**Kick-off: robot vacuum cleaner with mop pad**

We make small household appliances for retailers' own labels. Several of them want a robot that vacuums and damp-wipes in one pass, for flats with hard floors and low rugs. We plan 200,000 a year.

**What it must do**
- Pass under furniture with 110 mm of clearance, and turn on the spot in a 400 mm gap.
- Weigh no more than 4.2 kg, dry.
- Clean in planned rows at 0.3 m/s, also with the lights off.
- Run two hours on a charge in normal mode. Full suction is 1,800 Pa.
- Hold 0.3 L of dirt and 80 mL of water.
- In a room's corner, sweep 35 mm beyond its own outline.
- Cross door strips 15 mm high, and stop at stairs.
- Notice furniture at a push of 5 N or less, including a low edge that touches only its top.
- Last 1,500 running hours amid dust, hair and damp.

**Care.** The owner empties it, refills it, changes the cloth and frees the main floor brush of hair without tools. Other wear parts and the battery may take one screwdriver.

**Dock.** It must use our present dock. This has two sprung contacts, 80 mm apart and 60 mm behind the face that the robot's front touches. They stand 13 mm high when free, and give 20 V at 1.5 A.

**Standard.** IEC 60335-2-2, including stalled motors.

**Cost.** Works cost is 80 euros at most, without the dock. Tooling is written off over three years.

**Means.** We have a toolroom, moulding machines up to 800 t, presses, printing and painting, an electronics line and assembly lines. Our usual suppliers cover castings, sheet metal, turned and sintered parts, springs, elastomers, textiles, glass, motors, optics and cells.

The designer's answer:

**What the floor asks of it**

At the limit of 4.2 kg the robot weighs 41 N. On a rug I allow a rolling resistance of a quarter of that, 10 N, so each wheel pushes 5 N. On a 35 mm radius that is 0.18 N m. Dropping off a door strip can put the whole weight on one wheel. I double it for shock, to 82 N. A hand opening the brush's guard may pull down with 20 N.

A D-shaped body would hold a wider brush, but its corners swing out in a dead end. A round one hardly leaves its own outline as it turns, so I draw it 349 mm across. Two wheels near the middle steer it, and a caster carries the nose.

**Everything under 110 mm**

Finding its way in the dark rules out a camera alone. I buy a rotating laser scanner, which needs a clear view above the deck. From base to top of head it takes 35 mm. Over the dirt bin, whose lid ends at 77 mm, it would bring the robot to about 117 mm with its cap. So it stands behind the bin, over the flat blower, and the cap ends at 100 mm.

The battery is four 18650 cells in a pack 38 mm wide. Between the caster's well and the brush guard there are only 17 mm, so the pack lies behind the brush, under the bin. Air goes from the brush through a rubber bellows into the bin, then through the filter and a short duct to the blower. The main board covers the nose.

**Wheels that follow, a brush that floats**

Each wheel trails on an arm. Its motor lies on the arm's pivot, so it turns in place and its lead hardly moves. A motor in line with the axle would swing with the wheel and take room from the bin. Four spur stages give 32/12 × 42/14 × 43/15 × 33/13 = 58:1. At 0.3 m/s the motor turns at about 4,760 rpm. On a straight line between 6,000 rpm and its 0.025 N m stall, it still gives 0.0052 N m. With 80 % efficiency that is 0.24 N m at the wheel, against 0.18. Limited to 0.9 A of its 1.6 A stall current, it gives 0.65 N m.

The last gear mesh governs: 0.65 N m on a 13.2 mm radius is 49 N. Over 4.4 mm of face at module 0.8, with a form factor of 0.3, that is 47 MPa, and 13 MPa at the rated torque. Acetal and PA6 alternate along the train, so no gear runs on its own material. Grease and 2 mm steel pins carry the gears, and two sintered bushes the axle.

A spring presses the wheel down with 1.19 N/mm × 17.2 mm × 23.1/60.1 = 8 N. A standing wheel carries more than that, so the loaded arm lies on a stop and the ride height is fixed. Off the floor the wheel drops almost 24 mm and trips a switch.

A fixed brush would either jam in a rug or miss a hollow. Mine hangs in a housing hinged 45 mm ahead of it, and moves 1.6 mm down and 4.7 mm up. Its motor gives 0.008 N m × 8.5 × 0.86 = 0.059 N m, against 0.05 needed at 1,200 rpm. Bristles alternate with soft blades, both set in a V that sweeps dirt to the middle, where the throat is. Two bought gear motors turn the side brushes, with 0.04 N m against 0.03.

**Touch, stairs and water**

The bumper covers the front 224°, from 19 mm above the floor to the top face, so a wall ahead meets no other hard part first. Its two springs reach 2.8 N at the end of the 4 mm stroke, and the switches add 0.5 N. The scanner's cap stands on two springs over two more switches. Three infrared sensors look down for stairs.

A pump would meter the water better, but costs a motor, a hose and a driver. Two felt wicks feed the cloth instead. The tank holds on by magnets under the tail and the cloth by hook tape.

**Made 200,000 times**

At this volume moulds pay for nearly every shape. The large shells are ABS. Seen from above, the largest covers at most 957 cm²; at a usual 0.5 t/cm² it takes 480 t of our 800. Bumper, lid and wheel cases take knocks, so they are PC-ABS. Bin and tank are PC, the bin clear so that the owner sees the dirt. The shapes follow from this: walls draw at 0.6 to 1°, faces where mould halves shut on each other lean 3° or more, and inside corners have radii of about half the wall. Foam seals and cloths are die-cut, and the charging contacts stamped from brass and plated.

The cost aim settles the drives. Wheels and brushes get brushed motors. Only the blower is brushless, because it runs fastest and draws the most power, which would wear brushes out first. The floor brush's gearbox uses the same first and second gears as the wheels'. One size of screw, 2.9 × 9.5, serves fifty places.

Leads to the rear run between the bin's well and the right wheel housing. Those to the wheels and the floor brush need slack at the pivots. Two leads share a kind of plug only if they share its pin-out. The battery's plugs bear 7 A against a peak of 6.1 A.

Assembly starts from the chassis. Caster and brush housing go in from below; then wheel arms, side drives, blower, scanner, bumper, board and bin from above. The top is screwed on from below. Battery, bottom cover and bumper strip follow, and last the brushes, tank and cloth. To change the battery, pull off the tank, then undo the side brushes' two screws and the cover's four.

**Held against the memo**

The drawn robot still lacks a scanner cap and collar that feel every low edge; without them it mustn't go to the toolroom.

- Furniture: met. It is 100 mm high and, turning about its axle 9 mm behind the middle, sweeps a circle of 369 mm. Only the side brushes' soft tips reach further, and they bend.
- Mass: not shown. The model sets down 3.8 kg against 4.2, but no sum of the parts; that must be made before release, leads included.
- Rows at 0.3 m/s in the dark: speed met by the torque above while the motors get 13.7 V or more. On a lower pack the robot slows on rugs, so a faster winding is to be worked out. Mapping is to be tested.
- Two hours: to be tested. 14.4 V × 3.5 Ah / 23 W = 2.2 h, with a new pack; cells of 3.2 Ah would give 2.0 h and no reserve. An aged pack will fall short, and full suction at 43 W gives about 1.2 hours. Does the buyer want two hours from an aged pack too, in a larger bay?
- Suction: the blower is rated at 1,800 Pa; at the brush it is to be tested.
- Dirt: met. 172 × 68 × 33 mm, less filter and lid wells, leaves 0.33 L, counted to the rim.
- Water: met, about 93 mL.
- Corners: met, 45 mm on the diagonal. Straight to the side the brush reaches only 6 mm.
- Door strips: to be tested. A 15 mm edge asks 18.6 N × 28.7 mm = 0.53 N m of each wheel, and 4.2 kg would ask 0.59. A motor limit of 0.7 A would give only 0.5, so it is 0.9 A, for 0.65. On a smooth tyre, or on staggered treads that hold the edge off, it would also take a friction of 1.4. So each tyre has 18 straight bars, 3 mm high. The edge sinks between two of them, until the next bar reaches √(35² − 20²) − √(32² − 20²) = 3.7 mm over the strip. There it presses straight down, which needs no such friction. Whether the soft bars hold is to be tested, and so is a slanting approach. Between bars the wheel sinks 0.2 mm, which may be heard on hard floors. The last mesh's PA6 teeth must be shown to bear their 47 MPa when damp.
- Stairs: to be tested. All three sensors lie ahead of the wheels, so it is blind in reverse. The controller therefore lets it back only along its own last track, where the floor has just borne it, and forgets that track when a drop switch trips. Set on the dock by hand, it may back 100 mm. Nothing senses whether floor lies under its tail there, so the instructions must ask for half a metre of floor before the dock: the robot's 350 mm and those 100 mm take 450.
- Touch: missed at low edges. Straight ahead the bumper takes 3.3 N before friction; side hits are to be tested. But the cap is guided downward while a low edge pushes it sideways, and the collar round it stands fixed, 3 mm higher than the bumper. The cap must be free to tilt, so that such a push trips a switch, and no edge may meet the collar first. The cap's play, its springs and the collar's height are to be worked out together.
- Life: to be tested; the brushed motors are the likely limit. Their maker must show 1,500 hours at these loads, or brushless ones take their place.
- Care: met. Bin, guard, brush, tank and cloth come off by hand.
- Dock: the fit is met; steering onto it is to be tested. The contacts are 80 mm apart and 60 mm behind the front, with 7 mm to spare fore and aft. The robot's pads lie 10 mm up and press them down 3 mm. The charger takes 16.8 V × 1.33 A = 22 W of the dock's 30. The contacts' spring force must still be looked up, since the nose has only about 1 N to hold them down.
- Standard: to be tested. The controller reads the currents of the wheel and brush motors and stops one that stalls, but firmware can fail. So every motor has a thermal cut-out in its supply, and the stop key and drop switches trip a latch on the main board, which cuts off the wheels, brushes and blower without the controller.
- Cost: not costed. Brushed motors, shared gears, wicks and one main screw serve it, but parts, labour and tooling spread over 600,000 robots must be priced against the 80 euros.

Three more weak spots stay open. At full drop the spring presses a wheel down with only 4 N; a stronger one must be worked out. The wicks have no valve, so a parked robot keeps its cloth wet, which can harm a wooden floor. It needs a valve, unless the buyer agrees that owners take the tank off after each run. And I estimate the centre of mass only 3 mm ahead of the axle with the tank on, so the cloth may have to carry the tail; that is to be tested too, with the tank full, and weight moved forward if the nose lifts.

design.py (build123d, millimetres) builds the pieces and their assembly, and ends with product, the parts list, where each made piece names the folder of its shop programs. Its other words: bodies: what moves as one, the first standing still; joins: how the copies of a body hold; joints: a tree, each at 0 in the pose drawn; stops: copies that meet at the end of a range; couples: gears, screws, belts and cables; followers: pushed along until they touch; rolls: how it runs on the floor; springs: their two ends; cables: drawn only; order: each copy with the way it comes from, and how far; show: about six seconds of the product at work; along: threaded on before the wire is fixed; slings: cloth or cord fast to two bodies; bends: pressed aside as the other moves; limbs: a latch, tab or flap that bends as part of its piece; yearly: how many are made in a year; spec: the ratings, loads, sizes and flows of such a product; drives: what moves each axis. Part 1 of 4:

FILE: design.py
"""Round robot vacuum with a mop. It stands on its wheels and drives toward -y; +x is its left side."""

import functools
import math

from build123d import *


# ---------------------------------------------------------------- sizes
DRAFT, DEEP_DRAFT, SHUT_DRAFT = 1, 0.6, 3  # the last on edges along which the mould's halves shut on each other
THICK_ROOT, ROOT, THIN_ROOT = 1.4, 1.2, 0.9  # radii of inside corners, about half the wall
SIDES = (1, -1)  # left, right
BODY_R, TOP_Z, HEIGHT = 174.5, 82, 100
PILOT, CLEAR, BOSS_D = 2.3, 3.2, 6.4  # for thread-forming screws 2.9
SMALL_PILOT, SMALL_CLEAR = 1.75, 2.4  # for thread-forming screws 2.2
EAR_T = 2  # what a screw clamps

# Chassis
FLOOR_Z, FLOOR_TOP = 21, 24
WALL, BULKHEAD_TOP, BULKHEAD_X, BULKHEAD_Y = 3.4, 50.5, (17.3, 61), (-98.7, -85, 58)  # at the root; the bulkheads end below the board's solder tails
RIB_T, RIB_TOP, REAR_WALL = 2.4, 34, 2.3  # the tail is kept light, so that the weight lies ahead of the axle
FLOOR_R, FLOOR_SHIFT, FLOOR_REAR_R, FLOOR_REAR_Y = 161, 3, 170.8, 75  # the front is set back for the bumper's travel
BOSS_TOP, CORED_FROM = 31.5, 40
POST_TOP, POST_D, POST_BORE = 64, 10.6, 7.2
GAP_R, GAP_POSTS = 152.5, (32, 90)  # the ring gap between cover and strip, and the bearings of the posts over it
REAR_POSTS = ((120, 95), (80, 135))
WELL_X, WELL_FRONT, WELL_REAR = 89.1, -4.6, 69.6  # bin well
BAY_X, BAY_FRONT, BAY_REAR, BAY_TOP = 68.3, 2, 42, 35.2  # battery bay, with 1 of room round the pack

# Bottom cover
BELLY_Z, COVER_WALL = 11, 2.5
COVER_FLAT_R, COVER_R, COVER_EDGE_Z = 126, 150.3, 17.5
COVER_REAR = ((98, 50.5), (162, 66.5))
COVER_SCREWS, CUP_D, CUP_Z = ((62, -129.4), (82, 30)), 7.5, 19
CONTACT, CONTACT_SIZE, CONTACT_FRAME, CONTACT_Z, CONTACT_T = (40, -115.5), (20.5, 15.5), (26.5, 22.5), 9.6, 0.4
CONTACT_LEG, CONTACT_LEG_H, CONTACT_BARB, CONTACT_SLIT, CONTACT_RELIEF = 6, 18, (0.4, 14.05), (4, 2, 1), (1.4, 0.6)
CLIFFS, CLIFF_SIZE, CLIFF_Z, CLIFF_TOP = ((147.3, 0), (154, 62), (154, -62)), (20.5, 6), 18.5, 31  # radius and bearing
CLIFF_EAR, CLIFF_TURNS = (0, 7.5), (180, 0, 0)  # a sensor's screw; the front one's lies outward, clear of the caster

# Bumper
BUMPER_Z, BUMPER_IN, BUMPER_END, BUMPER_FOOT = 18.7, 171, 65, 1.8  # the ends lie there at the top face
LUG_Z = FLOOR_TOP + 0.2  # its lugs slide on the chassis floor
BUMPER_TRAVEL, BUMPER_YAW, BUMPER_YAW_AT = 4, 1.35, 2.3  # straight back; degrees each way under a side hit, and how far back it then stands
STRIP_IN, STRIP_OUT, STRIP_TOP = 155.5, 170.8, 20.7
STRIP_SCREW_R, STRIP_SCREWS, STRIP_BOSS_D = 165.5, (16, 43, 80.5, 107.5), 5.4
BAND_R, BAND_TOP, BAND_END = 175.7, 34, 46.5
WINDOW_X, WINDOW_Z, WINDOW_H, WINDOW_FLANGE = 140, 46, 16, 1.5
GUIDE_PEG, STOP_PEG, PEG_D = (45.6, -148), (152.5, -27.3), 5
BUFFERS, BUFFER_TOP = ((14, -157), (73, -139.5)), 32  # blocks that take the blow at the end of the stroke
BUMP_SPRING_X, BUMP_SPRING_Y, BUMP_SPRING_Z = 28, (-161, -141), 27.7
BUMP_SWITCH, BUMP_SWITCH_Z, STRIKER_X = (61.5, -139.5), 27, 66.7
SWITCH_PINS, SWITCH_T, SWITCH_HINGE, SWITCH_LEVER = 6.5, 5.8, (-5.4, 4.9, 2.9), (10.8, 0.3)  # microswitch 13 x 6
SWITCH_FREE, SWITCH_PRESSED = 8.4, 5.6  # the lever's tip from the holes; it trips between 7.5 and 6.3
EYES, EYE_TURNS, EYE_Z, EYE_OFFSET = ((153.5, 6.5), (154, -38.5)), (0, -46), 38, 17  # posts of the dock receiver and the wall sensor
EYE_PIN, EYE_PIN_D = (6, 45), 2  # radius and angle from the screw

# Top
DECK_Z, DECK_TOP, PANEL_Z, TRIM_R = 73, 76.5, 78.6, 163
RING_R, SKIRT_Y, GRILLE_Z, GRILLE_SLOTS, GRILLE_PITCH = 166, 72, 36, 16, 5  # ahead of the skirt the top ends at the ring, inside the bumper
LID_R, LID_FRONT, LID_OPEN, LID_MAGNET, SMALL_MAGNET, DECK_MAGNET_Z = 150, -92, 97, (32, -84), (6, 2), 74.2
HINGE_Y, HINGE_Z, HINGE_D, HINGE_X, HINGE_PLAY = 72.5, 78.1, 5, 134.5, 0.6
TAIL_X, TAIL_Y, TAIL_Z, TAIL_SLOT, TAIL_STOP_Z = (107.5, 127.5), (60, 88), 71, 43, (63.3, 67.5)  # the lid's tails swing down against stops
TRIM_SCREWS, TRIM_BOSS_Z = ((42, -151), (155, -25), (100, 112)), 70
KEY, KEY_D, KEY_H, KEY_PLAY = (12, -124), 15, 5, 0.5
TURRET, TURRET_R, COLLAR_TOP, CAP_TRAVEL = (0, 120), 37.5, 85, 2.8
CAP_FOOT_R, CAP_FOOT_Z, CAP_SPRINGS = 43, 71, (45, 225)
CAP_SWITCHES, CAP_STOPS = ((43, 135), (50, 338)), ((45, 147), (45, 322))  # radius and angle
LIDAR_Z, LIDAR_TOP, LIDAR_SCREWS, LIDAR_MOTOR_X = 60, 62, ((50, 2), (-62, 18), (-62, -18)), -52
BELT_Z, BELT_D, HEAD_PULLEY_R, MOTOR_PULLEY_R = 66.3, 1.5, 29, 4.2

# Wheel arms. An arm's x runs from the pivot to the axle, its z outward.
# Off the floor they hang out by WHEEL_DROP; they are drawn pushed in by the robot's weight
PIVOT_Y, PIVOT_Z, ARM_X, WHEEL_DROP = -51.5, 44, 126, 24
TYRE_R, TYRE_BASE_R, RIM_R, TYRE_Z, TREADS = 35, 32, 29.5, (-18.5, -0.9), 18
TYRE_STRETCH, RIM_LUGS, RIM_LUG = 0.5, 12, (0.8, 2, 5)  # a lug's height, width and length
WHEEL_TRAIN = ((12, 32, 0.5), (14, 42, 0.5), (15, 43, 0.6), (13, 33, 0.8))  # pinion, wheel, module
GEAR_SHIFT, BACKLASH, GEAR_PIN, PIN_SEAT, GEAR_BORE, GATE_R = 0.3, 0.15, 2, 1.98, 2.1, 2.2
PLATE, SEAM, LID_IN, CASE_H, CASE_WALL = 2.2, 7, 11.8, 14, 1.8  # gear cases, along their z
LOW_GEARS, HIGH_GEARS, PIN_BOSS = (2.5, 6.5), (7, 11.5), (4.6, 4.2)  # a boss's diameter and top
TONGUE_T, SECOND_GATE_R = 0.8, 3.25
POD_R, POD_L, NOSE_R, DUST_R, TRUNNION_D = 14.3, 23, 17, 28.5, 8
AXLE_D, AXLE_FLAT, AXLE_Z, BUSH_Z, HUB_Z = 5.95, 2.2, (-14.1, 11.4), (-7, -1.8), -7.2
BUSH, ROLLER_BUSH_L = (6, 10, 4), 6  # bore, outside and length of a sintered bush to ISO 2795
AXLE_CHAMFER, AXLE_GEAR_Z, AXLE_HOLE = 0.3, 3.1, (3, 2.5, 8, 10)  # thread, drill and their depths
AXLE_GROOVE = (2.3, AXLE_GEAR_Z, 4)  # for an E-clip DIN 6799 4
LEVER_R, LEVER_LEAN, LEVER_HEAD = 23.6, 12, 2.2
WHEEL_WELL_X, WHEEL_WELL_Y = (106, 129, 141.2), (-38, 23, 43)
HOOD_Z, HOOD_ROOF, HOOD_TOP, HOOD_WALL, HOOD_Y = 15.5, 61, 63, 2.4, (-66.8, 26.6, 46)
HOOD_EARS = ((98.6, 20, BOSS_TOP), (136, 34, BOSS_TOP), (116, -74.5, PIVOT_Z))
ARM_SPRING_X, ARM_SPRING_END, DROP_SWITCH_X = 136.5, -9, 120

# Roller
ROLLER_Y, ROLLER_Z, ROLLER_X, CORE_R, BLADE_R, BRISTLE_R, VEE = -51, 19.5, 72.3, 12, 19.5, 19.5, 5.5  # unbent; the floating housing's weight presses them on the floor
TUFT_D, TUFT_PITCH, TUFT_ROOT_R, BLADE_ROOT, BLADE_STEP = 2.4, 4, 9.5, 1.2, 0.3
FLOAT_Y, FLOAT_Z, FLOAT_X, FLOAT_PIN, FLOAT_DROP, FLOAT_ANGLE = -96, 18.3, (57, 61.5, 66.3), 5, 2, 6
RETAINERS, RETAINER_L, RETAINER_Z = ((50, FLOAT_Y, 0), (97.5, -27.5, 90)), 11.2, (13.8, 15.65)  # screw and turn, reach and finger
CHAMBER_R, CHAMBER_Z, SHELF_TOP, CHAMBER_X = 21, 13.5, 15.5, (-89, 76.5)
ROLLER_TRAIN, ROLLER_LEAN = ((18, 32, 0.5), WHEEL_TRAIN[1], (15, 24, 0.6)), 30
ROLLER_CASE_SCREWS, SQUARE = ((-32.5, 38.5), (-76.5, 27)), 4.2
STOP_LUG_X, STOP_LUG_Y, STOP_LUG_Z, STOP_ROOF = 98, (-20, -12), (18.45, 20.5), 29.3
THROAT_Z, THROAT, THROAT_Y, BOOT_NECK, BOOT_WALL = 51, (70, 12), -27, (76, 18), 1.25  # the boot's flange seals above the bin's rounded foot
GUARD_X, GUARD_Y, GUARD_Z, GUARD_BELLY_Z, GUARD_CHAMFER = 91, (-74.6, -9.3), 7.2, 3.6, (10, 7.6)
MOUTH_X, MOUTH_Y, SCRAPER_X, SCRAPER_Y = 80, (-66.5, -33.5), 82, -29.5
WIRE_X, WIRE_Y, WIRE_Z, WIRE_TOP, WIRE_D, WIRE_BEND = 29.4, (-69, -34.5), 3.4, 11, 1, 1.5
LATCH_X, LATCH_Y, HOOK_X = (40.7, 59.6), -20.7, 45
HOOK_REACH, HOOK_TOP, LATCH_PLAY, GUARD_TILT = 2.2, 17.6, 0.25, 15  # the guard goes in tilted, hooks first
END_CAP, END_CAP_X, ROLLER_SHIFT = 16, (-82.5, -74.2), 4

# Side brushes and caster
BRUSH, BRUSH_HUB_R, BRUSH_ARM_R, BRUSH_R, BRUSH_ANGLE, BRUSH_DROOP = (103, -98), 13, 26, 78, -67, 12
BRUSH_SEAT_Z, BRUSH_RIM_Z, BRUSH_ARM_Z, BRUSH_SQUARE, DISH_R, DISH_Z, BULGE_R = 12.5, 11, 5.4, 6, 31, 18, 16.8
SIDE_DRIVE_ANGLE, SIDE_MOTOR, SIDE_EARS = 197, 27, (-22, 46)
CASTER_Y, CASTER_WELL_R, CASTER_R, CASTER_TRAIL, CASTER_WHEEL_R, CASTER_WHEEL_W = -115.5, 24, 23, 8.5, 12, 19
FORK_RIM, FORK_TOP, TOWER_ROOF, TOWER_TOP, STEM_D = 25, 33.3, 34.5, 46, 4

# Bin and air
BIN_X, BIN_Y, BIN_Z, BIN_WALL = 88.5, (-4, 69), (37.7, 73), 2.4
BIN_HINGE, BIN_OPEN, BIN_LATCH_X, BIN_LATCH_Z, BIN_CLASP = (62, -7.2, 70.3), 180, 76, 62, 12.4  # hinges and latches are equally wide, but differ in x
INLET, OUTLET, OUTLET_Z, FILTER = (72, 14), (100, 18), 59, (112, 10, 30)
DUCT_Y, DUCT_Z, DUCT_WALL, DUCT_EAR, DUCT_SEAT = 71, 47.5, 1.8, (56, 88), 49
BLOWER, BLOWER_R, BLOWER_Z, BLOWER_EYE, BLOWER_EARS, NOZZLE_X, NOZZLE_Y = (0, 116), 35, (24.5, 45.6), 30, ((41, 0), (-41, 0), (-20, 36)), 22, 42
SPEAKER, SPEAKER_D = (-22, 164), 28
PACK_R, PACK_X = 9.5, 67.3  # round 18650 cells
PACK_PLUG, PACK_PLUG_SIZE, PACK_PITCH, PACK_LEAD_HOLE = (-96.8, 18, 17.5), (9.9, 24.8, 7), 3, -2  # Micro-Fit 3.0

# Tank and pad
TANK_Z, TANK_FLOOR, TANK_SEAM, TANK_TOP, TANK_R, TONGUE = 3, 5.4, 16.3, 18.6, 174, (92, 10.5)
CHAMBER = (66, 75, 143)  # 90 mL
TANK_RELIEF = (134, 76, 0.7)  # x, y and depth of a step in each front corner of the lid, over which the bumper's ends slide
MAGNETS, TANK_PEG, WICK, WICK_D, FILLER, FILLER_D = ((100, 82), (45, 153)), (72, 84), (35, 100), 6, (0, 125), 14
LOOP_Z, PAD_Z, PAD_TOP, PILE_X, HEM, QUILTING, LOOP_PITCH = 1, 2, 3, 91, 3, (131, 145, 157), 2.7
TAPE_W, TAPE_T, TAPE_ARC, TAPE_FRONT = 26, 2, (119, 170), (86, 13)  # thickness when closed
PAD_EDGE = ((95, 9.5, 6), (98, 58, 12), (117, 60, 14), (130, 52.5, 6), (143, 59, 10), (155, 80, 14), (146, 99, 30), (125, 125, 120), (91, 151, 120), (55, 167, 120), (22, 173, 9), (7, 155, 9))  # x, y, radius

# Main board
BOARD_Z, BOARD_T = 53, 1.6
BOARD_EDGE = ((-48, -148), (48, -148), (70, -132), (70, -118), (88, -114), (88, -92), (25, -92), (25, -59), (-88, -59), (-88, -114), (-70, -118), (-70, -132))
BOARD_SCREWS = ((45, -132), (-45, -132), (40, -97), (-40, -97), (-80, -84), (20, -84))
SERIES = {  # JST: pitch, a header's length beyond its end pins, its depth, its height with the plug, amperes a pin
    "PH": (2, 3.9, 4.5, 8, 2), "EH": (2.5, 5, 3.8, 8.1, 3), "ZH": (1.5, 3, 3.5, 5.6, 1)}
PLUGS = {  # series, pins. Leads share a plug only if they share its pin-out, so that a swap does no harm
    "Two-way plug": ("PH", 2), "Three-way plug": ("PH", 3), "Four-way plug": ("PH", 4), "Five-way plug": ("PH", 5),
    "Motor plug": ("EH", 2), "Dock plug": ("EH", 3), "Speaker plug": ("ZH", 2), "Lidar plug": ("ZH", 5)}
SOCKETS = {  # series, pins, x, y, turn
    "blower": ("PH", 4, 10, -63.5, 0), "lidar": ("ZH", 5, -6.5, -63.5, 0), "turret switch": ("PH", 2, -22, -63.5, 0), "speaker": ("ZH", 2, -33, -63.5, 0),
    "right drop": ("PH", 2, -44, -63.5, 0), "right wheel": ("PH", 5, -58, -63.5, 0), "right brush": ("EH", 2, -83.5, -96, 90), "right cliff": ("PH", 3, -83.5, -107, 90),
    "wall sensor": ("PH", 3, -65.5, -124, 90), "right bumper": ("PH", 2, -42, -143.5, 0), "front cliff": ("PH", 3, -24, -143.5, 0), "dock receiver": ("PH", 3, 0, -143.5, 0),
    "dock": ("EH", 3, 23, -143.5, 0), "left bumper": ("PH", 2, 42, -143.5, 0), "left cliff": ("PH", 3, 65.5, -124, 90), "left brush": ("EH", 2, 83.5, -107, 90),
    "left drop": ("PH", 2, 80, -96.5, 0), "left wheel": ("PH", 5, 66, -96.5, 0), "roller": ("EH", 2, 52, -96.5, 0)}
COMPUTER, COMPUTER_SIZE = (-8, -94), (44, 32)
INLET_PLUG, INLET_PLUG_Z, INLET_PLUG_REACH = (-77, -67.5), 2.5, 17  # the pack's header lies flat: its middle pin, its wires over the board, and its length with the plug


def rim(radius, bearing):
    """The place at a bearing from straight ahead, positive to the left."""
    return radius * math.sin(math.radians(bearing)), -radius * math.cos(math.radians(bearing))


def polar(radius, angle, at=(0, 0)):
    return at[0] + radius * math.cos(math.radians(angle)), at[1] + radius * math.sin(math.radians(angle))


def pairs(*places):
    """Each place and its twin on the right."""
    return [(side * place[0], *place[1:]) for place in places for side in SIDES]


def about(centre, places):
    return [(centre[0] + x, centre[1] + y) for x, y in places]


def shafts(train):
    """The distance of each shaft of a spur train from the motor's."""
    return [sum((small + large) * module / 2 for small, large, module in train[:k]) for k in range(len(train) + 1)]


WHEEL_SHAFTS, ROLLER_SHAFTS = shafts(WHEEL_TRAIN), shafts(ROLLER_TRAIN)
ARM_L, ROLLER_L = WHEEL_SHAFTS[-1], ROLLER_SHAFTS[-1]
ARM_ANGLE = math.degrees(math.asin((PIVOT_Z - TYRE_R) / ARM_L))
AXLE_Y = polar(ARM_L, -ARM_ANGLE, (PIVOT_Y, PIVOT_Z))[0]
ARM_SCREWS = ((-9, 0), (ARM_L - 7, -18.4), (ARM_L + 10, 16))
ROLLER_COVER_SCREWS = ((17, 17), (7, -16.5))
ROLLER_MOTOR = polar(ROLLER_L, 90 + ROLLER_LEAN, (ROLLER_Y, ROLLER_Z))
LEVER_ANGLE = 90 + LEVER_LEAN + ARM_ANGLE
LEVER_UP, LEVER_DOWN = (polar(LEVER_R, 90 + LEVER_LEAN - turn, (PIVOT_Y, PIVOT_Z)) for turn in (0, WHEEL_DROP))
DROP_SWITCH = (DROP_SWITCH_X, LEVER_DOWN[0] + LEVER_HEAD + SWITCH_PRESSED)
ARM_SPRING_START, ARM_SPRING_Z = LEVER_UP[0] + LEVER_HEAD, LEVER_UP[1]
SHELL_POSTS = pairs(*(rim(GAP_R, bearing) for bearing in GAP_POSTS), *REAR_POSTS)
STRIP_HOLES = pairs(*(rim(STRIP_SCREW_R, bearing) for bearing in STRIP_SCREWS))
SIDE_SCREWS = pairs(*(polar(reach, SIDE_DRIVE_ANGLE, BRUSH) for reach in SIDE_EARS))
EYE_POSTS = [rim(*eye) for eye in EYES]
EYE_PINS = [polar(EYE_PIN[0], EYE_PIN[1] + turn, post) for post, turn in zip(EYE_POSTS, EYE_TURNS)]
CLIFF_PLACES = [Pos(*rim(radius, bearing)) * Rot(0, 0, bearing + turn) for (radius, bearing), turn in zip(CLIFFS, CLIFF_TURNS)]
BOARD_TOP = BOARD_Z + BOARD_T
LEVER_FREE, LEVER_PRESSED = (math.degrees(math.asin((tip - SWITCH_HINGE[1] - SWITCH_LEVER[1] / 2) / SWITCH_LEVER[0])) for tip in (SWITCH_FREE, SWITCH_PRESSED))
SPRINGS = {  # wire, outside, active coils, free length, fitted length, ends
    "Wheel spring": (0.9, 7, 24, 28, ARM_SPRING_END - ARM_SPRING_START, "hooks"),
    "Bumper spring": (0.4, 6.6, 13, 33, BUMP_SPRING_Y[1] - BUMP_SPRING_Y[0], "closed"),
    "Turret spring": (0.3, 5, 6, 15, CAP_FOOT_Z - LIDAR_TOP, "closed")}


# ---------------------------------------------------------------- sketches and features
def outline(*corners):
    """A polygon; a corner's third number is its radius."""
    with BuildSketch(mode=Mode.PRIVATE) as sketch:
        Polygon(*[corner[:2] for corner in corners], align=None)
        for x, y, radius in (corner for corner in corners if len(corner) > 2 and corner[2]):
            fillet(sketch.vertices().sort_by_distance((x, y, 0))[0], radius)
    return sketch.sketch


def mirrored(corners):
    """The corners of the left half, then those of the right."""
    return [*corners, *((-corner[0], *corner[1:]) for corner in reversed(corners))]


def rect(x0, x1, y0, y1, radius=0):
    return outline((x0, y0, radius), (x1, y0, radius), (x1, y1, radius), (x0, y1, radius))


def patch(width, height, radius=0, at=(0, 0)):
    return rect(at[0] - width / 2, at[0] + width / 2, at[1] - height / 2, at[1] + height / 2, radius)


def discs(diameter, *places):
    with BuildSketch(mode=Mode.PRIVATE) as sketch:
        with Locations(*[tuple(place[:2]) for place in places or [(0, 0)]]):
            Circle(diameter / 2)
    return sketch.sketch


def slot(length, width, at=(0, 0), turn=0):
    with BuildSketch(mode=Mode.PRIVATE) as sketch:
        with Locations(at):
            SlotOverall(length, width, rotation=turn)
    return sketch.sketch


def link(start, r0, end, r1):
    """Two circles and the tangents between them."""
    way = math.degrees(math.atan2(end[1] - start[1], end[0] - start[0]))
    spread = math.degrees(math.acos((r0 - r1) / math.dist(start, end)))
    with BuildSketch(mode=Mode.PRIVATE) as sketch:
        with BuildLine():
            ThreePointArc(*(polar(r0, way + turn, start) for turn in (spread, 180, -spread)))
            ThreePointArc(*(polar(r1, way + turn, end) for turn in (-spread, 0, spread)))
            for turn in (spread, -spread):
                Line(polar(r0, way + turn, start), polar(r1, way + turn, end))
        make_face()
    return sketch.sketch


def sector(r0, r1, first, last):
    """Part of a ring round the body's centre, between two bearings."""
    with BuildSketch(mode=Mode.PRIVATE) as sketch:
        with BuildLine():
            for radius in (r0, r1):
                ThreePointArc(rim(radius, first), rim(radius, (first + last) / 2), rim(radius, last))
            for bearing in (first, last):
                Line(rim(r0, bearing), rim(r1, bearing))
        make_face()
    return sketch.sketch


def gear(teeth, module, pinion):
    """Involute teeth of 20 degrees. A pinion has a tooth at +x, a wheel a gap at -x."""
    shift, pressure = GEAR_SHIFT if pinion else -GEAR_SHIFT, math.radians(20)
    pitch = teeth * module / 2
    base, tip, root = pitch * math.cos(pressure), pitch + module * (1 + shift), pitch - module * (1.25 - shift)
    involute = lambda angle: math.tan(angle) - angle
    half = lambda r: math.degrees((math.pi / 2 + 2 * shift * math.tan(pressure) - BACKLASH / 2) / teeth + involute(pressure) - involute(math.acos(min(base / r, 1))))
    flank, first, edges = (root, (root + tip) / 2, tip), 0 if pinion else 180 + 180 / teeth, []
    for middle in (first + k * 360 / teeth for k in range(teeth)):
        rise, fall = ([polar(r, middle + side * half(r)) for r in flank] for side in (-1, 1))
        edges += [Edge.make_three_point_arc(*rise), Edge.make_line(rise[2], fall[2]), Edge.make_three_point_arc(*fall[::-1]), Edge.make_line(fall[0], polar(root, middle + 360 / teeth - half(root)))]
    return Face(Wire(edges))


def both(*sketches):
    """Sketches on the left and their mirror images."""
    return [one for sketch in sketches for one in (sketch, sketch.mirror(Plane.YZ))]


def turned(sketch, *angles):
    return [Rot(0, 0, angle) * sketch for angle in angles]


def prism(sketches, start, end, draft=0, axis="z", mode=Mode.PRIVATE):
    """Extrudes from start to end on an axis, narrowing by the draft. Sketches are in (x, y), (y, z) or (x, z)."""
    plane, sign = {"x": (Plane.YZ, 1), "y": (Plane.XZ, -1), "z": (Plane.XY, 1)}[axis]
    way = plane.z_dir * math.copysign(1, sign * (end - start))
    faces = [plane.offset(sign * start).location * face for sketch in (sketches if isinstance(sketches, list) else [sketches]) for face in sketch.faces()]
    faces = [face if face.normal_at().dot(way) > 0 else -face for face in faces]
    return extrude([Face(face.outer_wire(), face.inner_wires()) if draft else face for face in faces], abs(end - start), way, taper=draft, mode=mode)


pad = functools.partial(prism, mode=Mode.ADD)
pocket = functools.partial(prism, mode=Mode.SUBTRACT)
trim_to = functools.partial(prism, mode=Mode.INTERSECT)


def level(*heights):
    """Picks the edges that lie at one of the heights."""
    return lambda edge: any(all(abs((edge @ t).Z - z) < 1e-3 for t in (0, 0.4, 1)) for z in heights)


def upright(edge):
    return abs((edge % 0.5).Z) > 0.98


def eased(solids, z, radius):
    """A body or a cutter with its edges at one height rounded."""
    return [solid.fillet(radius, solid.edges().filter_by(level(z))) for solid in solids.solids()]


def inside_corners():
    """The edges at which two faces of the piece in hand meet in a sharp hollow."""
    sides = {}
    for face in faces():
        for edge in face.edges():
            sides.setdefault(edge, []).append((face.normal_at(edge @ 0.5), edge % 0.5))
    return ShapeList(edge for edge, ((one, along), *others) in sides.items() if others and one.cross(others[0][0]).dot(along) < -0.3)


def footed(walls, z, radius):
    """Walls on a wide plate whose top is at z, with their roots rounded."""
    box = walls.bounding_box()
    with BuildPart(mode=Mode.PRIVATE) as part:
        add(walls)
        pad(rect(box.min.X - 20, box.max.X + 20, box.min.Y - 20, box.max.Y + 20), box.min.Z, z)
        fillet(inside_corners().filter_by(level(z)), radius)
    return part.part


def spin(*corners, at=(0, 0), mode=Mode.ADD):
    """Revolves a profile of (radius, z) about the upright axis through at."""
    return revolve(Pos(*at) * (Plane.XZ.location * outline(*corners).face()), Axis((*at, 0), (0, 0, 1)), mode=mode)


def lean(height, draft=DEEP_DRAFT):
    return height * math.tan(math.radians(draft))


def ring_wall(radius, arcs, root, tip, at=(0, 0)):
    """Stretches of a round wall between bearings, on both sides."""
    thin = lean(abs(tip - root), 0.55)
    ring = spin((radius - WALL, root), (radius, root), (radius - thin, tip), (radius - WALL + thin, tip), at=at, mode=Mode.PRIVATE)
    for first, last in arcs:
        add(both(ring & prism(outline(rim(100, first), rim(260, first), rim(260, last), rim(100, last)), root, tip, 0.55)))


def screw_bosses(places, top):
    """Bosses on the chassis floor; tall ones are wider, and cored from below."""
    pad(discs(BOSS_D + 1.4 * (top > CORED_FROM), *places), FLOOR_TOP, top, DEEP_DRAFT)


def boss_holes(places, top):
    tall = top > CORED_FROM
    if tall:
        pocket(discs(4.6, *places), FLOOR_Z, top - 9, DEEP_DRAFT)
    pocket(discs(PILOT, *places), top, top - 9 if tall else FLOOR_TOP - 0.8, 0 if top - FLOOR_TOP < 10 or tall else 0.5)


def switch_hole(place, outward):
    return place[0] + outward * math.copysign(SWITCH_PINS / 2, place[0]), place[1]


def switch_mount(place, z):
    """A pin for a microswitch's outer hole, and a pilot for the screw in its inner one."""
    pad(discs(2, switch_hole(place, 1)), z, z + SWITCH_T - 1, DEEP_DRAFT)
    pocket(discs(1.65, switch_hole(place, -1)), z, z - 5, DEEP_DRAFT)


def cliff_marks(sketch):
    """A sketch at each cliff sensor, with its +y toward the centre."""
    return [Pos(*rim(radius, bearing)) * Rot(0, 0, bearing) * sketch for radius, bearing in CLIFFS]


# ---------------------------------------------------------------- body
def hood_plan(grow):
    """The wheel housing's room, seen from above."""
    (x0, x1, x2), (y0, y1, y2) = WHEEL_WELL_X, HOOD_Y
    r = 2 + grow
    return outline((x0 - grow, y0 - grow, r), (x2 + grow, y0 - grow, r), (x2 + grow, y1 + grow, r), (x1 + grow, y1 + grow, max(2 - grow, ROOT)), (x1 + grow, y2 + grow, r), (x0 - grow, y2 + grow, r))


def swung(place):
    """Where a point of the bumper goes under a full hit on its left flank."""
    (x, y), turn = place, math.radians(BUMPER_YAW)
    return x - turn * (y - GUIDE_PEG[1]), y + BUMPER_YAW_AT + turn * x


def bin_clasps(grow):
    """The room for the bin's hinges and latches; it lets the bin in one way round only."""
    return both(patch(BIN_CLASP + 2 * grow, 12 + 2 * grow, 1, (BIN_HINGE[0], BIN_Y[0] - 0.4))), both(patch(BIN_CLASP + 2 * grow, 8 + 2 * grow, 1, (BIN_LATCH_X, BIN_Y[1] - 0.5)))


def retainer_peg(x, y, turn):
    return polar(5.5, turn, (x, y))


def stop_lug_rooms():
    return prism(both(rect(GUARD_X, STOP_LUG_X + 1, STOP_LUG_Y[0] - 1.5, STOP_LUG_Y[1] + 1.5)), FLOOR_Z, STOP_ROOF, DRAFT)


def roller_opening():
    """With room for the motor to pass. Its ends lean, since the stop lugs' rooms open into them."""
    half, top = GUARD_X + 1.3, STOP_ROOF + WALL
    plan = rect(-half - 1, half + 1, GUARD_Y[0] - 2, WELL_FRONT - WALL - 0.3, 3) + rect(31, half + 1, -86.8, -70, 3)
    return prism(plan, FLOOR_Z, top) & prism(outline(*mirrored([(half, FLOOR_Z), (half + lean(top - FLOOR_Z, SHUT_DRAFT), top)])), -100, 0, axis="y")


def make_chassis():
    (x0, x1, x2), caster, roots = WHEEL_WELL_X, (0, CASTER_Y), FLOOR_TOP + THICK_ROOT
    bosses = (([*pairs(*HOOD_EARS[:2]), *SIDE_SCREWS, *about(BLOWER, BLOWER_EARS)], BOSS_TOP), (pairs(HOOD_EARS[2]), PIVOT_Z), (pairs(DUCT_EAR), DUCT_SEAT),
              (BOARD_SCREWS, BOARD_Z), (EYE_POSTS, EYE_Z), (about(TURRET, LIDAR_SCREWS), LIDAR_Z))
    with BuildPart() as chassis:
        pad(discs(2 * BODY_R), FLOOR_Z, FLOOR_TOP)  # trimmed once the roots are rounded
        # bin well over the battery bay
        pad(rect(-WELL_X - WALL, WELL_X + WALL, WELL_FRONT - WALL, WELL_REAR + WALL, 6), FLOOR_TOP, DECK_Z - 0.2, 0.55)
        pocket(rect(-WELL_X - 0.5, WELL_X + 0.5, WELL_FRONT - 0.5, WELL_REAR + 0.5, 4), DECK_Z, FLOOR_TOP, 0.55)
        add(eased(prism(rect(-BAY_X - 2.5, BAY_X + 2.5, BAY_FRONT - 2.5, BAY_REAR + 2.5, 5), FLOOR_TOP, BIN_Z[0], DRAFT), BIN_Z[0], ROOT + 2.5))
        pad([rect(x - 1, x + 1, BAY_REAR - 3, WELL_REAR + 1) for x in (-60, -20, 20, 60)], FLOOR_TOP, BIN_Z[0], DEEP_DRAFT)
        # the tub's wall, open for the bumper's lugs and the exhaust; low ribs in the tail, and bulkheads that lead blows and the caster's load into the nose
        ring_wall(FLOOR_R - 0.4, ((68.5, 75), (95, 104)), FLOOR_TOP, DECK_Z - 0.6, (0, FLOOR_SHIFT))
        ring_wall(FLOOR_REAR_R - 0.6, [(117, 165)], FLOOR_TOP, RIB_TOP - 3)
        (inner, outer), (front, middle, rear) = BULKHEAD_X, BULKHEAD_Y
        brace = lambda start, end, width: link(start, width / 2, end, width / 2)
        ties = [brace((WELL_X + 1, WELL_REAR + 0.6), REAR_POSTS[0], RIB_T), brace((REAR_POSTS[1][0], WELL_REAR + 2), REAR_POSTS[1], RIB_T)]
        pad(both(rect(WELL_X + 1.5, 147, rear, rear + RIB_T), *ties), FLOOR_TOP, RIB_TOP, DEEP_DRAFT)
        elbow = outline((inner, middle + 1), (inner, front, 1), (outer, front, 1.5), (outer, front + WALL, 1.5), (inner + WALL, front + WALL, 1.6), (inner + WALL, middle + 1))
        pad([*both(elbow, brace(BOARD_SCREWS[0], SHELL_POSTS[0], WALL)), rect(BOARD_SCREWS[4][0], BOARD_SCREWS[5][0], middle, middle + WALL)], FLOOR_TOP, BULKHEAD_TOP, DEEP_DRAFT)
        pad(both(brace((19, -132), BOARD_SCREWS[0], WALL)), FLOOR_TOP, TOWER_TOP - 2, DEEP_DRAFT)
        # caster tower, the arms' inner bearings, posts for the top shell, and screw bosses
        pad(discs(2 * (CASTER_WELL_R + WALL), caster), FLOOR_TOP, TOWER_ROOF + WALL, DRAFT)
        pad(both(rect(x0 - 3, x0, PIVOT_Y - 18, PIVOT_Y + 18)), FLOOR_TOP, PIVOT_Z, DEEP_DRAFT)
        pad(discs(POST_D, *SHELL_POSTS), FLOOR_TOP, POST_TOP, DEEP_DRAFT)
        for places, top in bosses:
            screw_bosses(places, top)
        pad([brace(post, pin, EYE_PIN_D + 1) for post, pin in zip(EYE_POSTS, EYE_PINS)], FLOOR_TOP, EYE_Z, DEEP_DRAFT)
        pad(discs(BOSS_D, *pairs(*COVER_SCREWS, *RETAINERS)), FLOOR_TOP, BOSS_TOP, DRAFT)
        fillet(inside_corners().filter_by(upright), THICK_ROOT + 0.2)
        # the float's stops
        pad(both(outline((GUARD_X + 1, STOP_LUG_Y[0] - 5), (STOP_LUG_X + 3.5, STOP_LUG_Y[0] - 5), (STOP_LUG_X + 3.5, STOP_LUG_Y[1] + 3.2, 1), (GUARD_X + 1, STOP_LUG_Y[1] + 3.2, 1))), FLOOR_TOP, STOP_ROOF + 2.5, DRAFT)
        fillet(inside_corners().filter_by(level(FLOOR_TOP)), THICK_ROOT)
        nose, tail = discs(2 * FLOOR_R, (0, FLOOR_SHIFT)), discs(2 * FLOOR_REAR_R) & rect(-180, 180, FLOOR_REAR_Y, 180)
        add(prism(nose, FLOOR_Z, DECK_Z, 0.55) + prism(tail, FLOOR_Z, DECK_Z, 0.55), mode=Mode.INTERSECT)
        # frames of the charging pads
        pad([patch(*CONTACT_FRAME, 2, at) for at in pairs(CONTACT)], FLOOR_Z, CONTACT_Z + CONTACT_T, DRAFT)
        pad(discs(9, caster), TOWER_ROOF + WALL, TOWER_TOP, DRAFT)
        fillet(inside_corners().filter_by(level(FLOOR_Z)), THICK_ROOT)
        fillet(inside_corners().filter_by(lambda edge: edge.geom_type == GeomType.CIRCLE and edge.arc_center == Vector(*caster, TOWER_ROOF + WALL)), THICK_ROOT)
        legs = [(x + side * (CONTACT_SIZE[0] / 2 - 0.4), y) for x, y in pairs(CONTACT) for side in SIDES]
        hollows = prism([patch(CONTACT_FRAME[0] - 4, CONTACT_FRAME[1] - 4, 1.5, at) for at in pairs(CONTACT)], FLOOR_TOP, CONTACT_Z + 3.3, DRAFT)
        add(Part() + eased(hollows, CONTACT_Z + 3.3, ROOT) - prism([patch(5.8, CONTACT_LEG + 4, 1, leg) for leg in legs], CONTACT_Z + 3.3, FLOOR_TOP, DRAFT), mode=Mode.SUBTRACT)
        pocket([patch(CONTACT_SIZE[0] + 0.8, CONTACT_SIZE[1] + 0.8, 0.6, at) for at in pairs(CONTACT)], CONTACT_Z, CONTACT_Z + 2 * CONTACT_T)
        pocket([patch(2, CONTACT_LEG + 0.1 + 2 * lean(FLOOR_TOP - CONTACT_Z), 0, leg) for leg in legs], CONTACT_Z, FLOOR_TOP, DEEP_DRAFT)
        # the thin tail, the well's notches for the boot, the duct and the bin's clasps, and the bay
        pocket((discs(2 * FLOOR_REAR_R - 8) & rect(-180, 180, FLOOR_REAR_Y + 3, 180)) - discs(15, *pairs(*MAGNETS)), FLOOR_Z, FLOOR_TOP - REAR_WALL)
        for half, low, corner, y0, y1 in ((BOOT_NECK[0] / 2, THROAT_Z - BOOT_NECK[1] / 2, 6, WELL_FRONT - 5, WELL_FRONT + 1), (DUCT_EAR[0] + 5, DUCT_Z - 2.5, 3, WELL_REAR - 1, WELL_REAR + 5)):
            pocket(outline(*mirrored([(half, low, corner), (half + 0.6, DECK_Z)])), y0, y1, axis="y")
        for notches, low in zip(bin_clasps(0.9), (BIN_HINGE[2] - 4.3, BIN_LATCH_Z - 5.5)):
            pocket(notches, DECK_Z, low, DRAFT)
        add(eased(prism(rect(-BAY_X, BAY_X, BAY_FRONT, BAY_REAR, 2.5), FLOOR_Z, BAY_TOP, DRAFT), BAY_TOP, ROOT), mode=Mode.SUBTRACT)
        # the caster's well and bearing
        add(eased(prism(discs(2 * CASTER_WELL_R + 0.6, caster), FLOOR_Z, TOWER_ROOF, DRAFT), TOWER_ROOF, THICK_ROOT), mode=Mode.SUBTRACT)
        pad(discs(9, caster), TOWER_ROOF, FORK_TOP + 0.1)
        pocket(discs(STEM_D + 0.15, caster), FORK_TOP, TOWER_TOP)
        # roller opening, and the float's bearings
        add([roller_opening(), stop_lug_rooms()], mode=Mode.SUBTRACT)
        pad(both(rect(FLOAT_X[0] + 0.1, FLOAT_X[1] - 0.4, FLOAT_Y - 5.5, FLOAT_Y + 5.5)), FLOOR_Z, RETAINER_Z[1], DRAFT)
        for side in SIDES:
            pocket(link((FLOAT_Y, FLOAT_Z), FLOAT_PIN / 2 + 0.15, (FLOAT_Y, FLOAT_Z - 6), FLOAT_PIN / 2 + 0.3), side * FLOAT_X[0], side * FLOAT_X[1], axis="x")
        # wheel openings and the lower halves of the arms' bearings
        pocket(both((hood_plan(HOOD_WALL + 0.3) & rect(0, 180, -32.5, 80)) + rect(x0 + 0.5, x2 - 0.5, PIVOT_Y + 2, 0) + rect(x1 - 8, x2 + HOOD_WALL + 0.3, -43, 0)), FLOOR_Z, roots)
        pad(both(rect(x2 - 0.3, x2 + 2.7, PIVOT_Y - 7.5, PIVOT_Y + 7.5)), FLOOR_TOP, PIVOT_Z, DEEP_DRAFT)
        for side in SIDES:
            pocket(discs(2 * POD_R, (PIVOT_Y, PIVOT_Z)), side * (x0 - 4), side * (x0 + 1), axis="x")
            pocket(discs(TRUNNION_D + 0.3, (PIVOT_Y, PIVOT_Z)), side * (x2 - 1), side * (x2 + 4), axis="x")
        # side brush openings, and the cliff sensors' collars and bosses
        pocket([one - discs(BOSS_D + 1.6, *SIDE_SCREWS, *EYE_POSTS) for one in both(discs(24, BRUSH) + (discs(43, BRUSH) - discs(2 * COVER_R + 1)))], FLOOR_Z, roots)
        ears = [tuple((place * Pos(*CLIFF_EAR)).position) for place in CLIFF_PLACES]
        pad([place * (slot(CLIFF_SIZE[0] + 2.8, CLIFF_SIZE[1] + 2.8) + rect(-1.5, 1.5, *CLIFF_EAR)) for place in CLIFF_PLACES], FLOOR_TOP, FLOOR_TOP + 3)
        pad(discs(5, *ears), FLOOR_TOP, CLIFF_TOP - EAR_T, DRAFT)
        pocket(discs(SMALL_PILOT + 0.05, *ears), CLIFF_TOP - EAR_T, FLOOR_TOP - 0.5, DEEP_DRAFT)
        pocket(cliff_marks(slot(CLIFF_SIZE[0] + 0.35, CLIFF_SIZE[1] + 0.35)), FLOOR_TOP + 3, FLOOR_Z, DEEP_DRAFT)
        # pins that aim the dock receiver and the wall sensor
        pad(discs(EYE_PIN_D, *EYE_PINS), EYE_Z, EYE_Z + EAR_T, DEEP_DRAFT)
        # the bumper's pegs, buffers, spring seats and switch seats; its bosses land in notches under a side hit
        pad(discs(PEG_D, *pairs(GUIDE_PEG, STOP_PEG)), FLOOR_TOP, FLOOR_TOP + 3)
        pad(both(*(rect(x - 1.7, x + 1.7, y, y + 5) for x, y in BUFFERS)), FLOOR_TOP, BUFFER_TOP, DEEP_DRAFT)
        pocket(both(*(link(at, STRIP_BOSS_D / 2 + 2, swung(at), STRIP_BOSS_D / 2 + 0.2) for at in STRIP_HOLES[2::2])), roots, FLOOR_Z)
        seat = BUMP_SPRING_Y[1]
        pad(both(rect(BUMP_SPRING_X - 6.2, BUMP_SPRING_X + 6.2, seat - 9, seat + 2.2) - rect(BUMP_SPRING_X - 4, BUMP_SPRING_X + 4, seat - 11, seat)), FLOOR_TOP, BUMP_SPRING_Z + 4.5, DEEP_DRAFT)
        pad([slot(SWITCH_PINS + 4.4, 4.4, at) for at in pairs(BUMP_SWITCH)], FLOOR_TOP, BUMP_SWITCH_Z)
        for at in pairs(BUMP_SWITCH):
            switch_mount(at, BUMP_SWITCH_Z)
        # the top shell is screwed from below through the posts, with recesses round those in the ring gap
        pocket(discs(POST_BORE, *SHELL_POSTS), FLOOR_Z, POST_TOP - EAR_T, DEEP_DRAFT)
        pocket(discs(CLEAR, *SHELL_POSTS), POST_TOP - EAR_T, POST_TOP)
        pocket(both(*(sector(GAP_R - 4.2, GAP_R + 4.2, bearing - 3, bearing + 3) for bearing in GAP_POSTS)), FLOOR_Z, FLOOR_Z + 0.9)
        # pilots
        for places, top in bosses:
            boss_holes(places, top)
        pocket(discs(PILOT, *pairs(*COVER_SCREWS, *RETAINERS)), FLOOR_Z, BOSS_TOP - 2)
        pocket(discs(2.2, *pairs(*(retainer_peg(*retainer) for retainer in RETAINERS))), FLOOR_Z, FLOOR_Z + 2)
        # the speaker's cradle behind the grille, tank magnets and pegs, battery lead
        (x, y), r = SPEAKER, SPEAKER_D / 2
        pad(rect(x - r - 2, x + r + 2, y - 4, y + 2) - rect(x - r - 0.1, x + r + 0.1, y - 5, y), FLOOR_TOP, FLOOR_TOP + r + 6, DEEP_DRAFT)
        pocket(link((x, FLOOR_TOP + r), r - 3, (x, FLOOR_TOP + 3 * r), r - 2), y - 1, y + 3, axis="y")
        pad(discs(12, *pairs(*MAGNETS)), FLOOR_Z, TANK_TOP)
        pocket(discs(8.1, *pairs(*MAGNETS)), TANK_TOP, TANK_TOP + 3)
        pocket(discs(5, *pairs(TANK_PEG)), FLOOR_Z, FLOOR_TOP)
        width, length, height = PACK_PLUG_SIZE
        pocket(patch(height + 1.6, width + 2, 1.5, (PACK_PLUG[0] - 0.4, PACK_LEAD_HOLE)), FLOOR_Z, roots)  # passes the plug
        pad(patch(width + 2.8, length + 2.8, 1.4, PACK_PLUG[:2]) - patch(width + 0.2, length + 0.2, 0, PACK_PLUG[:2]), FLOOR_Z, TANK_TOP)  # the bottom cover keeps the plug in this frame
    return chassis.part


def cover_form(wall):
    """The bottom cover's outside, or with a wall its room."""
    (x0, y0), (x1, y1) = COVER_REAR
    top = FLOOR_Z + (wall > 0)
    with BuildPart(mode=Mode.PRIVATE) as form:
        spin((0, BELLY_Z + wall), (COVER_FLAT_R - wall / 8, BELLY_Z + wall, 30), (COVER_R - wall, COVER_EDGE_Z + wall * 0.75, 1.8 if wall else 1), (COVER_R - wall + 0.1, top), (0, top))
        trim_to(outline(*mirrored([(170, -170), (170, y1 - wall), (x1, y1 - wall), (x0, y0 - wall, 4 * wall)])), top, BELLY_Z, DRAFT)
        if wall:
            fillet(edges().filter_by(lambda edge: edge.center().Y > y0 - wall - 1 and edge.center().Z < top - 0.1 and not (upright(edge) and abs(edge.center().X) < COVER_FLAT_R)), ROOT)
        for at in pairs(BRUSH):  # the dishes round the side brushes
            spin((0, BELLY_Z - 1), (DISH_R + 2 + wall / 2, BELLY_Z - 1 + wall), (BULGE_R - 0.5 + wall / 2, DISH_Z + wall), (0, DISH_Z + wall), at=at, mode=Mode.SUBTRACT)
    return form.part


def make_bottom_cover():
    (x0, x1, x2), (y0, y1, y2) = WHEEL_WELL_X, WHEEL_WELL_Y
    with BuildPart() as cover:
        add(cover_form(0))
        add(cover_form(COVER_WALL), mode=Mode.SUBTRACT)
        pad(discs(2 * BULGE_R, *pairs(BRUSH)), DISH_Z + 0.1, FLOOR_Z)
        # screw cups
        add(prism(discs(CUP_D + 3.8, *pairs(*COVER_SCREWS)), BELLY_Z + 1, FLOOR_Z, DRAFT) & Pos(0, 0, 0.5) * cover_form(0))
        pocket(discs(CUP_D + 0.1, *pairs(*COVER_SCREWS)), BELLY_Z, CUP_Z, DRAFT)
        pocket(discs(CLEAR, *pairs(*COVER_SCREWS)), CUP_Z, FLOOR_Z)
        # ramp ahead of the caster, steps behind the charging pads and ahead of the wheels
        half = CONTACT[0] - CONTACT_FRAME[0] / 2 - 0.2
        pad(outline((-120, BELLY_Z), (-127, BELLY_Z), (-138, BELLY_Z + 2.2), (-141, BELLY_Z + 5.6), (-120, BELLY_Z + 1.5)), -half, half, axis="x")
        pad(both(patch(CONTACT_FRAME[0], 12, 2, (CONTACT[0], -103))), BELLY_Z + 0.5, BELLY_Z - 1, 20)
        pad(both(rect(96, x0, -61, y0 + 2, 1.5)), BELLY_Z + 0.5, BELLY_Z - 0.5, 20)
        pocket(rect(-FLOAT_X[2] - 1, FLOAT_X[2] + 1, GUARD_Y[0] - 5.5, GUARD_Y[0]), BELLY_Z + COVER_WALL, BELLY_Z + COVER_WALL - 1)  # lets the roller housing sink
        # frame round the battery, open for its leads
        pad(rect(-BAY_X - 1.9, BAY_X + 1.9, BAY_FRONT - 1.9, BAY_REAR + 1.9, 3), BELLY_Z + COVER_WALL, FLOOR_Z - 0.2, DRAFT)
        pocket(rect(-BAY_X - 0.2, BAY_X + 0.2, BAY_FRONT - 0.2, BAY_REAR + 0.2, 1.5), FLOOR_Z, BELLY_Z + COVER_WALL, 3)
        fillet(inside_corners().filter_by(level(BELLY_Z + COVER_WALL)).filter_by(lambda edge: 0 < edge.center().Y < BAY_REAR + 3), 0.75)
        pocket(rect(-BAY_X - 4, 4 - BAY_X, 29, BAY_REAR - 1.5), FLOOR_Z, BELLY_Z + COVER_WALL, 3)
        # openings
        gap = 0.8
        openings = [outline(*mirrored([(GUARD_X - GUARD_CHAMFER[0] + 0.3, GUARD_Y[0] - gap), (GUARD_X + gap, GUARD_Y[0] + GUARD_CHAMFER[1] - 0.4), (GUARD_X + gap, GUARD_Y[1] + 1.4)])),
                    discs(2 * CASTER_WELL_R, (0, CASTER_Y)) + discs(7, (0, CASTER_Y - CASTER_WELL_R + 1)),
                    *both(outline((x0, y0, 1.5), (x2, y0, 1.5), (x2, y1, 1.5), (x1, y1, 2), (x1, y2, 1.5), (x0, y2, 1.5)), discs(2 * BRUSH_HUB_R + 3.4, BRUSH), patch(CONTACT_FRAME[0] + 0.5, CONTACT_FRAME[1] + 0.5, 2.2, CONTACT)),
                    *cliff_marks(slot(CLIFF_SIZE[0] + 1, CLIFF_SIZE[1] + 1) + rect(-2.5, 2.5, 0, CLIFF_SIZE[1] / 2 + 2) + rect(-CLIFF_SIZE[0] / 2 + 1, CLIFF_SIZE[0] / 2 - 1, -6, -2))]
        pocket(openings, BELLY_Z - 2, FLOOR_Z + 1, DEEP_DRAFT)
        for side in SIDES:  # eased inside for the dropped arms
            pocket(outline((y0 + 2, 16.7), (y0, 16.7), (y0 - 6, FLOOR_Z), (y0 + 2, FLOOR_Z)), side * x1, side * (x2 - 0.7), axis="x")
    return cover.part

def window_plan(grow=0):
    return slot(2 * (WINDOW_X + grow), WINDOW_H + 2 * grow, (0, WINDOW_Z))


def window_opening():
    return prism(window_plan(1), -BODY_R - 25, -90, DEEP_DRAFT, "y")


def bumper_radius(z):
    """The inside of the bumper's wall, which is thickest at the lugs."""
    return BUMPER_IN + lean(abs(z - LUG_Z), 0.55)


def bumper_reach():
    """The side view of the bumper. Its ends lean with the skirt's"""
    foot = BUMPER_END + lean(TOP_Z - BUMPER_Z - BUMPER_FOOT, SHUT_DRAFT)
    return outline((-200, BUMPER_Z), (foot, BUMPER_Z), (foot, BUMPER_Z + BUMPER_FOOT), (BUMPER_END, TOP_Z), (-200, TOP_Z))


def make_bumper():
    """It covers the body's whole height, so that a wall meets nothing else."""
    thin = lean(TOP_Z - BUMPER_Z, 0.55)
    with BuildPart() as bumper:
        spin((bumper_radius(BUMPER_Z), BUMPER_Z), (BODY_R, BUMPER_Z, BUMPER_FOOT), (BODY_R - thin, TOP_Z, 1.6), (bumper_radius(TOP_Z), TOP_Z), (BUMPER_IN, LUG_Z))
        trim_to(bumper_reach(), -180, 180, axis="x")
        band = spin((BODY_R - 1.5, BUMPER_Z + 0.4), (BAND_R, BUMPER_Z + 1.8), (BAND_R - 0.2, BAND_TOP - 1.5), (BODY_R - 1.5, BAND_TOP), mode=Mode.PRIVATE)
        add(band & prism(outline((0, 0), rim(280, -BAND_END), rim(280, BAND_END)), BUMPER_Z, BAND_TOP + 1, 2))
        add(window_opening(), mode=Mode.SUBTRACT)
        # bosses for the strip, each tied to the wall
        ties = [Rot(0, 0, side * bearing) * rect(-0.8, 0.8, -BUMPER_IN - 1, -STRIP_SCREW_R - 1.5) for bearing in STRIP_SCREWS for side in SIDES]
        for end in (STRIP_TOP, STRIP_TOP + 8.5):
            pad([discs(STRIP_BOSS_D, *STRIP_HOLES), *ties], LUG_Z, end, DRAFT)
        # Lugs slide on the chassis floor. The front ones are slotted: the bumper swings about them. The side ones lie behind their pegs on a slant,
        # so that a hit on one flank drives that side back. Then buffer ribs, spring seats and switch strikers
        (ax, ay), (bx, by) = GUIDE_PEG, STOP_PEG
        far = swung((-bx, by))
        slant = math.degrees(math.atan2(far[1] - by, -far[0] - bx))
        finger = (Pos(bx, by) * Rot(0, 0, slant) * rect(-5.5, 16, PEG_D / 2, PEG_D / 2 + 6, 1) + rect(STRIP_SCREW_R - 2, 170, by - 3, by + 2)) & discs(2 * BUMPER_IN + 2)
        pad(both(rect(ax - 5, ax + 5, -165.5, ay + 5.5, 1), finger), LUG_Z, LUG_Z + 2.4)
        pocket([slot(PEG_D + BUMPER_TRAVEL + 1.4, PEG_D + 0.5, (x, y - BUMPER_TRAVEL / 2), 90) for x, y in pairs(GUIDE_PEG)], LUG_Z, LUG_Z + 2.4)
        inside = lambda x: -math.sqrt((BUMPER_IN + 1) ** 2 - x ** 2)
        pad(both(*(rect(x - 1.1, x + 1.1, inside(x), y - BUMPER_TRAVEL) for x, y in BUFFERS)), LUG_Z, BUFFER_TOP, DEEP_DRAFT)
        seat = BUMP_SPRING_Y[0]
        pad(both(rect(BUMP_SPRING_X - 4, BUMP_SPRING_X + 4, seat - 2, seat) + rect(BUMP_SPRING_X - 0.9, BUMP_SPRING_X + 0.9, -170.5, seat - 1)), LUG_Z, BUMP_SPRING_Z + 4, DEEP_DRAFT)
        pad(both(rect(BUMP_SPRING_X - 1.6, BUMP_SPRING_X + 1.6, seat - 1, seat + 3.5)), BUMP_SPRING_Z - 1.5, BUMP_SPRING_Z + 1.5)
        pad(both(rect(STRIKER_X - 1.3, STRIKER_X + 1.3, inside(STRIKER_X), BUMP_SWITCH[1] - SWITCH_PRESSED - BUMPER_TRAVEL + 0.05)), LUG_Z, BUMP_SWITCH_Z + SWITCH_T - 1.4, DEEP_DRAFT)
        pocket(discs(SMALL_PILOT, *STRIP_HOLES), STRIP_TOP, STRIP_TOP + 7)
    return bumper.part


def window_shell(inside, outside):
    """A ring at the window's height, between two distances from the inside of the bumper's wall."""
    low, high = WINDOW_Z - WINDOW_H, WINDOW_Z + WINDOW_H
    return spin((bumper_radius(low) + inside, low), (bumper_radius(low) + outside, low), (bumper_radius(high) + outside, high), (bumper_radius(high) + inside, high), mode=Mode.PRIVATE)


def make_bumper_window():
    with BuildPart() as window:
        add(window_shell(-WINDOW_FLANGE, 0) & prism(window_plan(3), -BODY_R - 5, -90, 0, "y"))  # flange
        add(window_shell(-1, 2.1) & prism(window_plan(), -90, -BODY_R - 5, 0.55, "y"))
    return window.part


def make_bumper_strip():
    with BuildPart() as strip:
        pad((discs(2 * STRIP_OUT) - discs(2 * STRIP_IN)) & rect(-180, 180, -180, BUMPER_END), BUMPER_Z, STRIP_TOP)
        reliefs = [rect(-10.5, 10.5, -STRIP_IN - 1.5, -140), *both(discs(44, BRUSH), Rot(0, 0, CLIFFS[1][1]) * rect(-16, 12, -STRIP_IN - 6.3, -140, 2))]
        pocket(reliefs, BUMPER_Z, STRIP_TOP)
        pocket(discs(CLEAR, *STRIP_HOLES), BUMPER_Z, STRIP_TOP)
        pocket(discs(4.6, *STRIP_HOLES), BUMPER_Z, BUMPER_Z + 1.1, 45)
    return strip.part


def ahead_of_skirt():
    """The side view of the room that the bumper takes. The skirt's ends lean"""
    return outline((-200, 0), (SKIRT_Y + lean(DECK_Z, SHUT_DRAFT), 0), (SKIRT_Y, DECK_Z), (SKIRT_Y + 0.3, TOP_Z + 1), (-200, TOP_Z + 1))


def skirt_gap():
    return prism(ahead_of_skirt() & rect(-200, 200, 0, DECK_Z), -200, 200, axis="x")


def grille():
    return prism([slot(18, 2.2, ((k - (GRILLE_SLOTS - 1) / 2) * GRILLE_PITCH, GRILLE_Z), 90) for k in range(GRILLE_SLOTS)], BODY_R + 5, BODY_R - 9, 0, "y")


def tail_rib():
    """The side view of the ribs that run from the lid's panel into its tails."""
    start, end = TAIL_Y
    return outline((10, PANEL_Z), (10, DECK_TOP + 0.4), (TAIL_SLOT + 1, DECK_TOP + 0.4), (start, TAIL_Z), (end - 10, TAIL_Z), (end, DECK_TOP - 1), (end, PANEL_Z))


def tail_slots():
    return prism(both(rect(TAIL_X[0] - 0.5, TAIL_X[1] + 0.5, TAIL_SLOT, TAIL_Y[1] + 1.2)), DECK_TOP, TAIL_STOP_Z[0], DEEP_DRAFT)


def tail_cheeks():
    """The two hangers of each tail's stop, and the room between them. Their ends slope down to the stop's own."""
    (x0, x1), (low, high) = TAIL_X, TAIL_STOP_Z
    side_view = outline((HINGE_Y - 17, DECK_Z), (HINGE_Y - 13, low), (HINGE_Y + 1, low), (HINGE_Y + 4, DECK_Z))
    return prism(both(rect(x0 - 2.6, x1 + 2.6, HINGE_Y - 20, HINGE_Y + 7)), DECK_Z, low, DRAFT) & prism(side_view, -LID_R, LID_R, axis="x")


def hinge_blocks(grow=0):
    return both(rect(TAIL_X[1] + 0.5 - grow, HINGE_X + 2.2 + grow, HINGE_Y - 6 - grow, HINGE_Y + 7 + grow))


def hinge_groove(opens):
    return link((HINGE_Y, HINGE_Z), HINGE_D / 2 + 0.15, (HINGE_Y, HINGE_Z + 4 * opens), HINGE_D / 2 + 0.3)
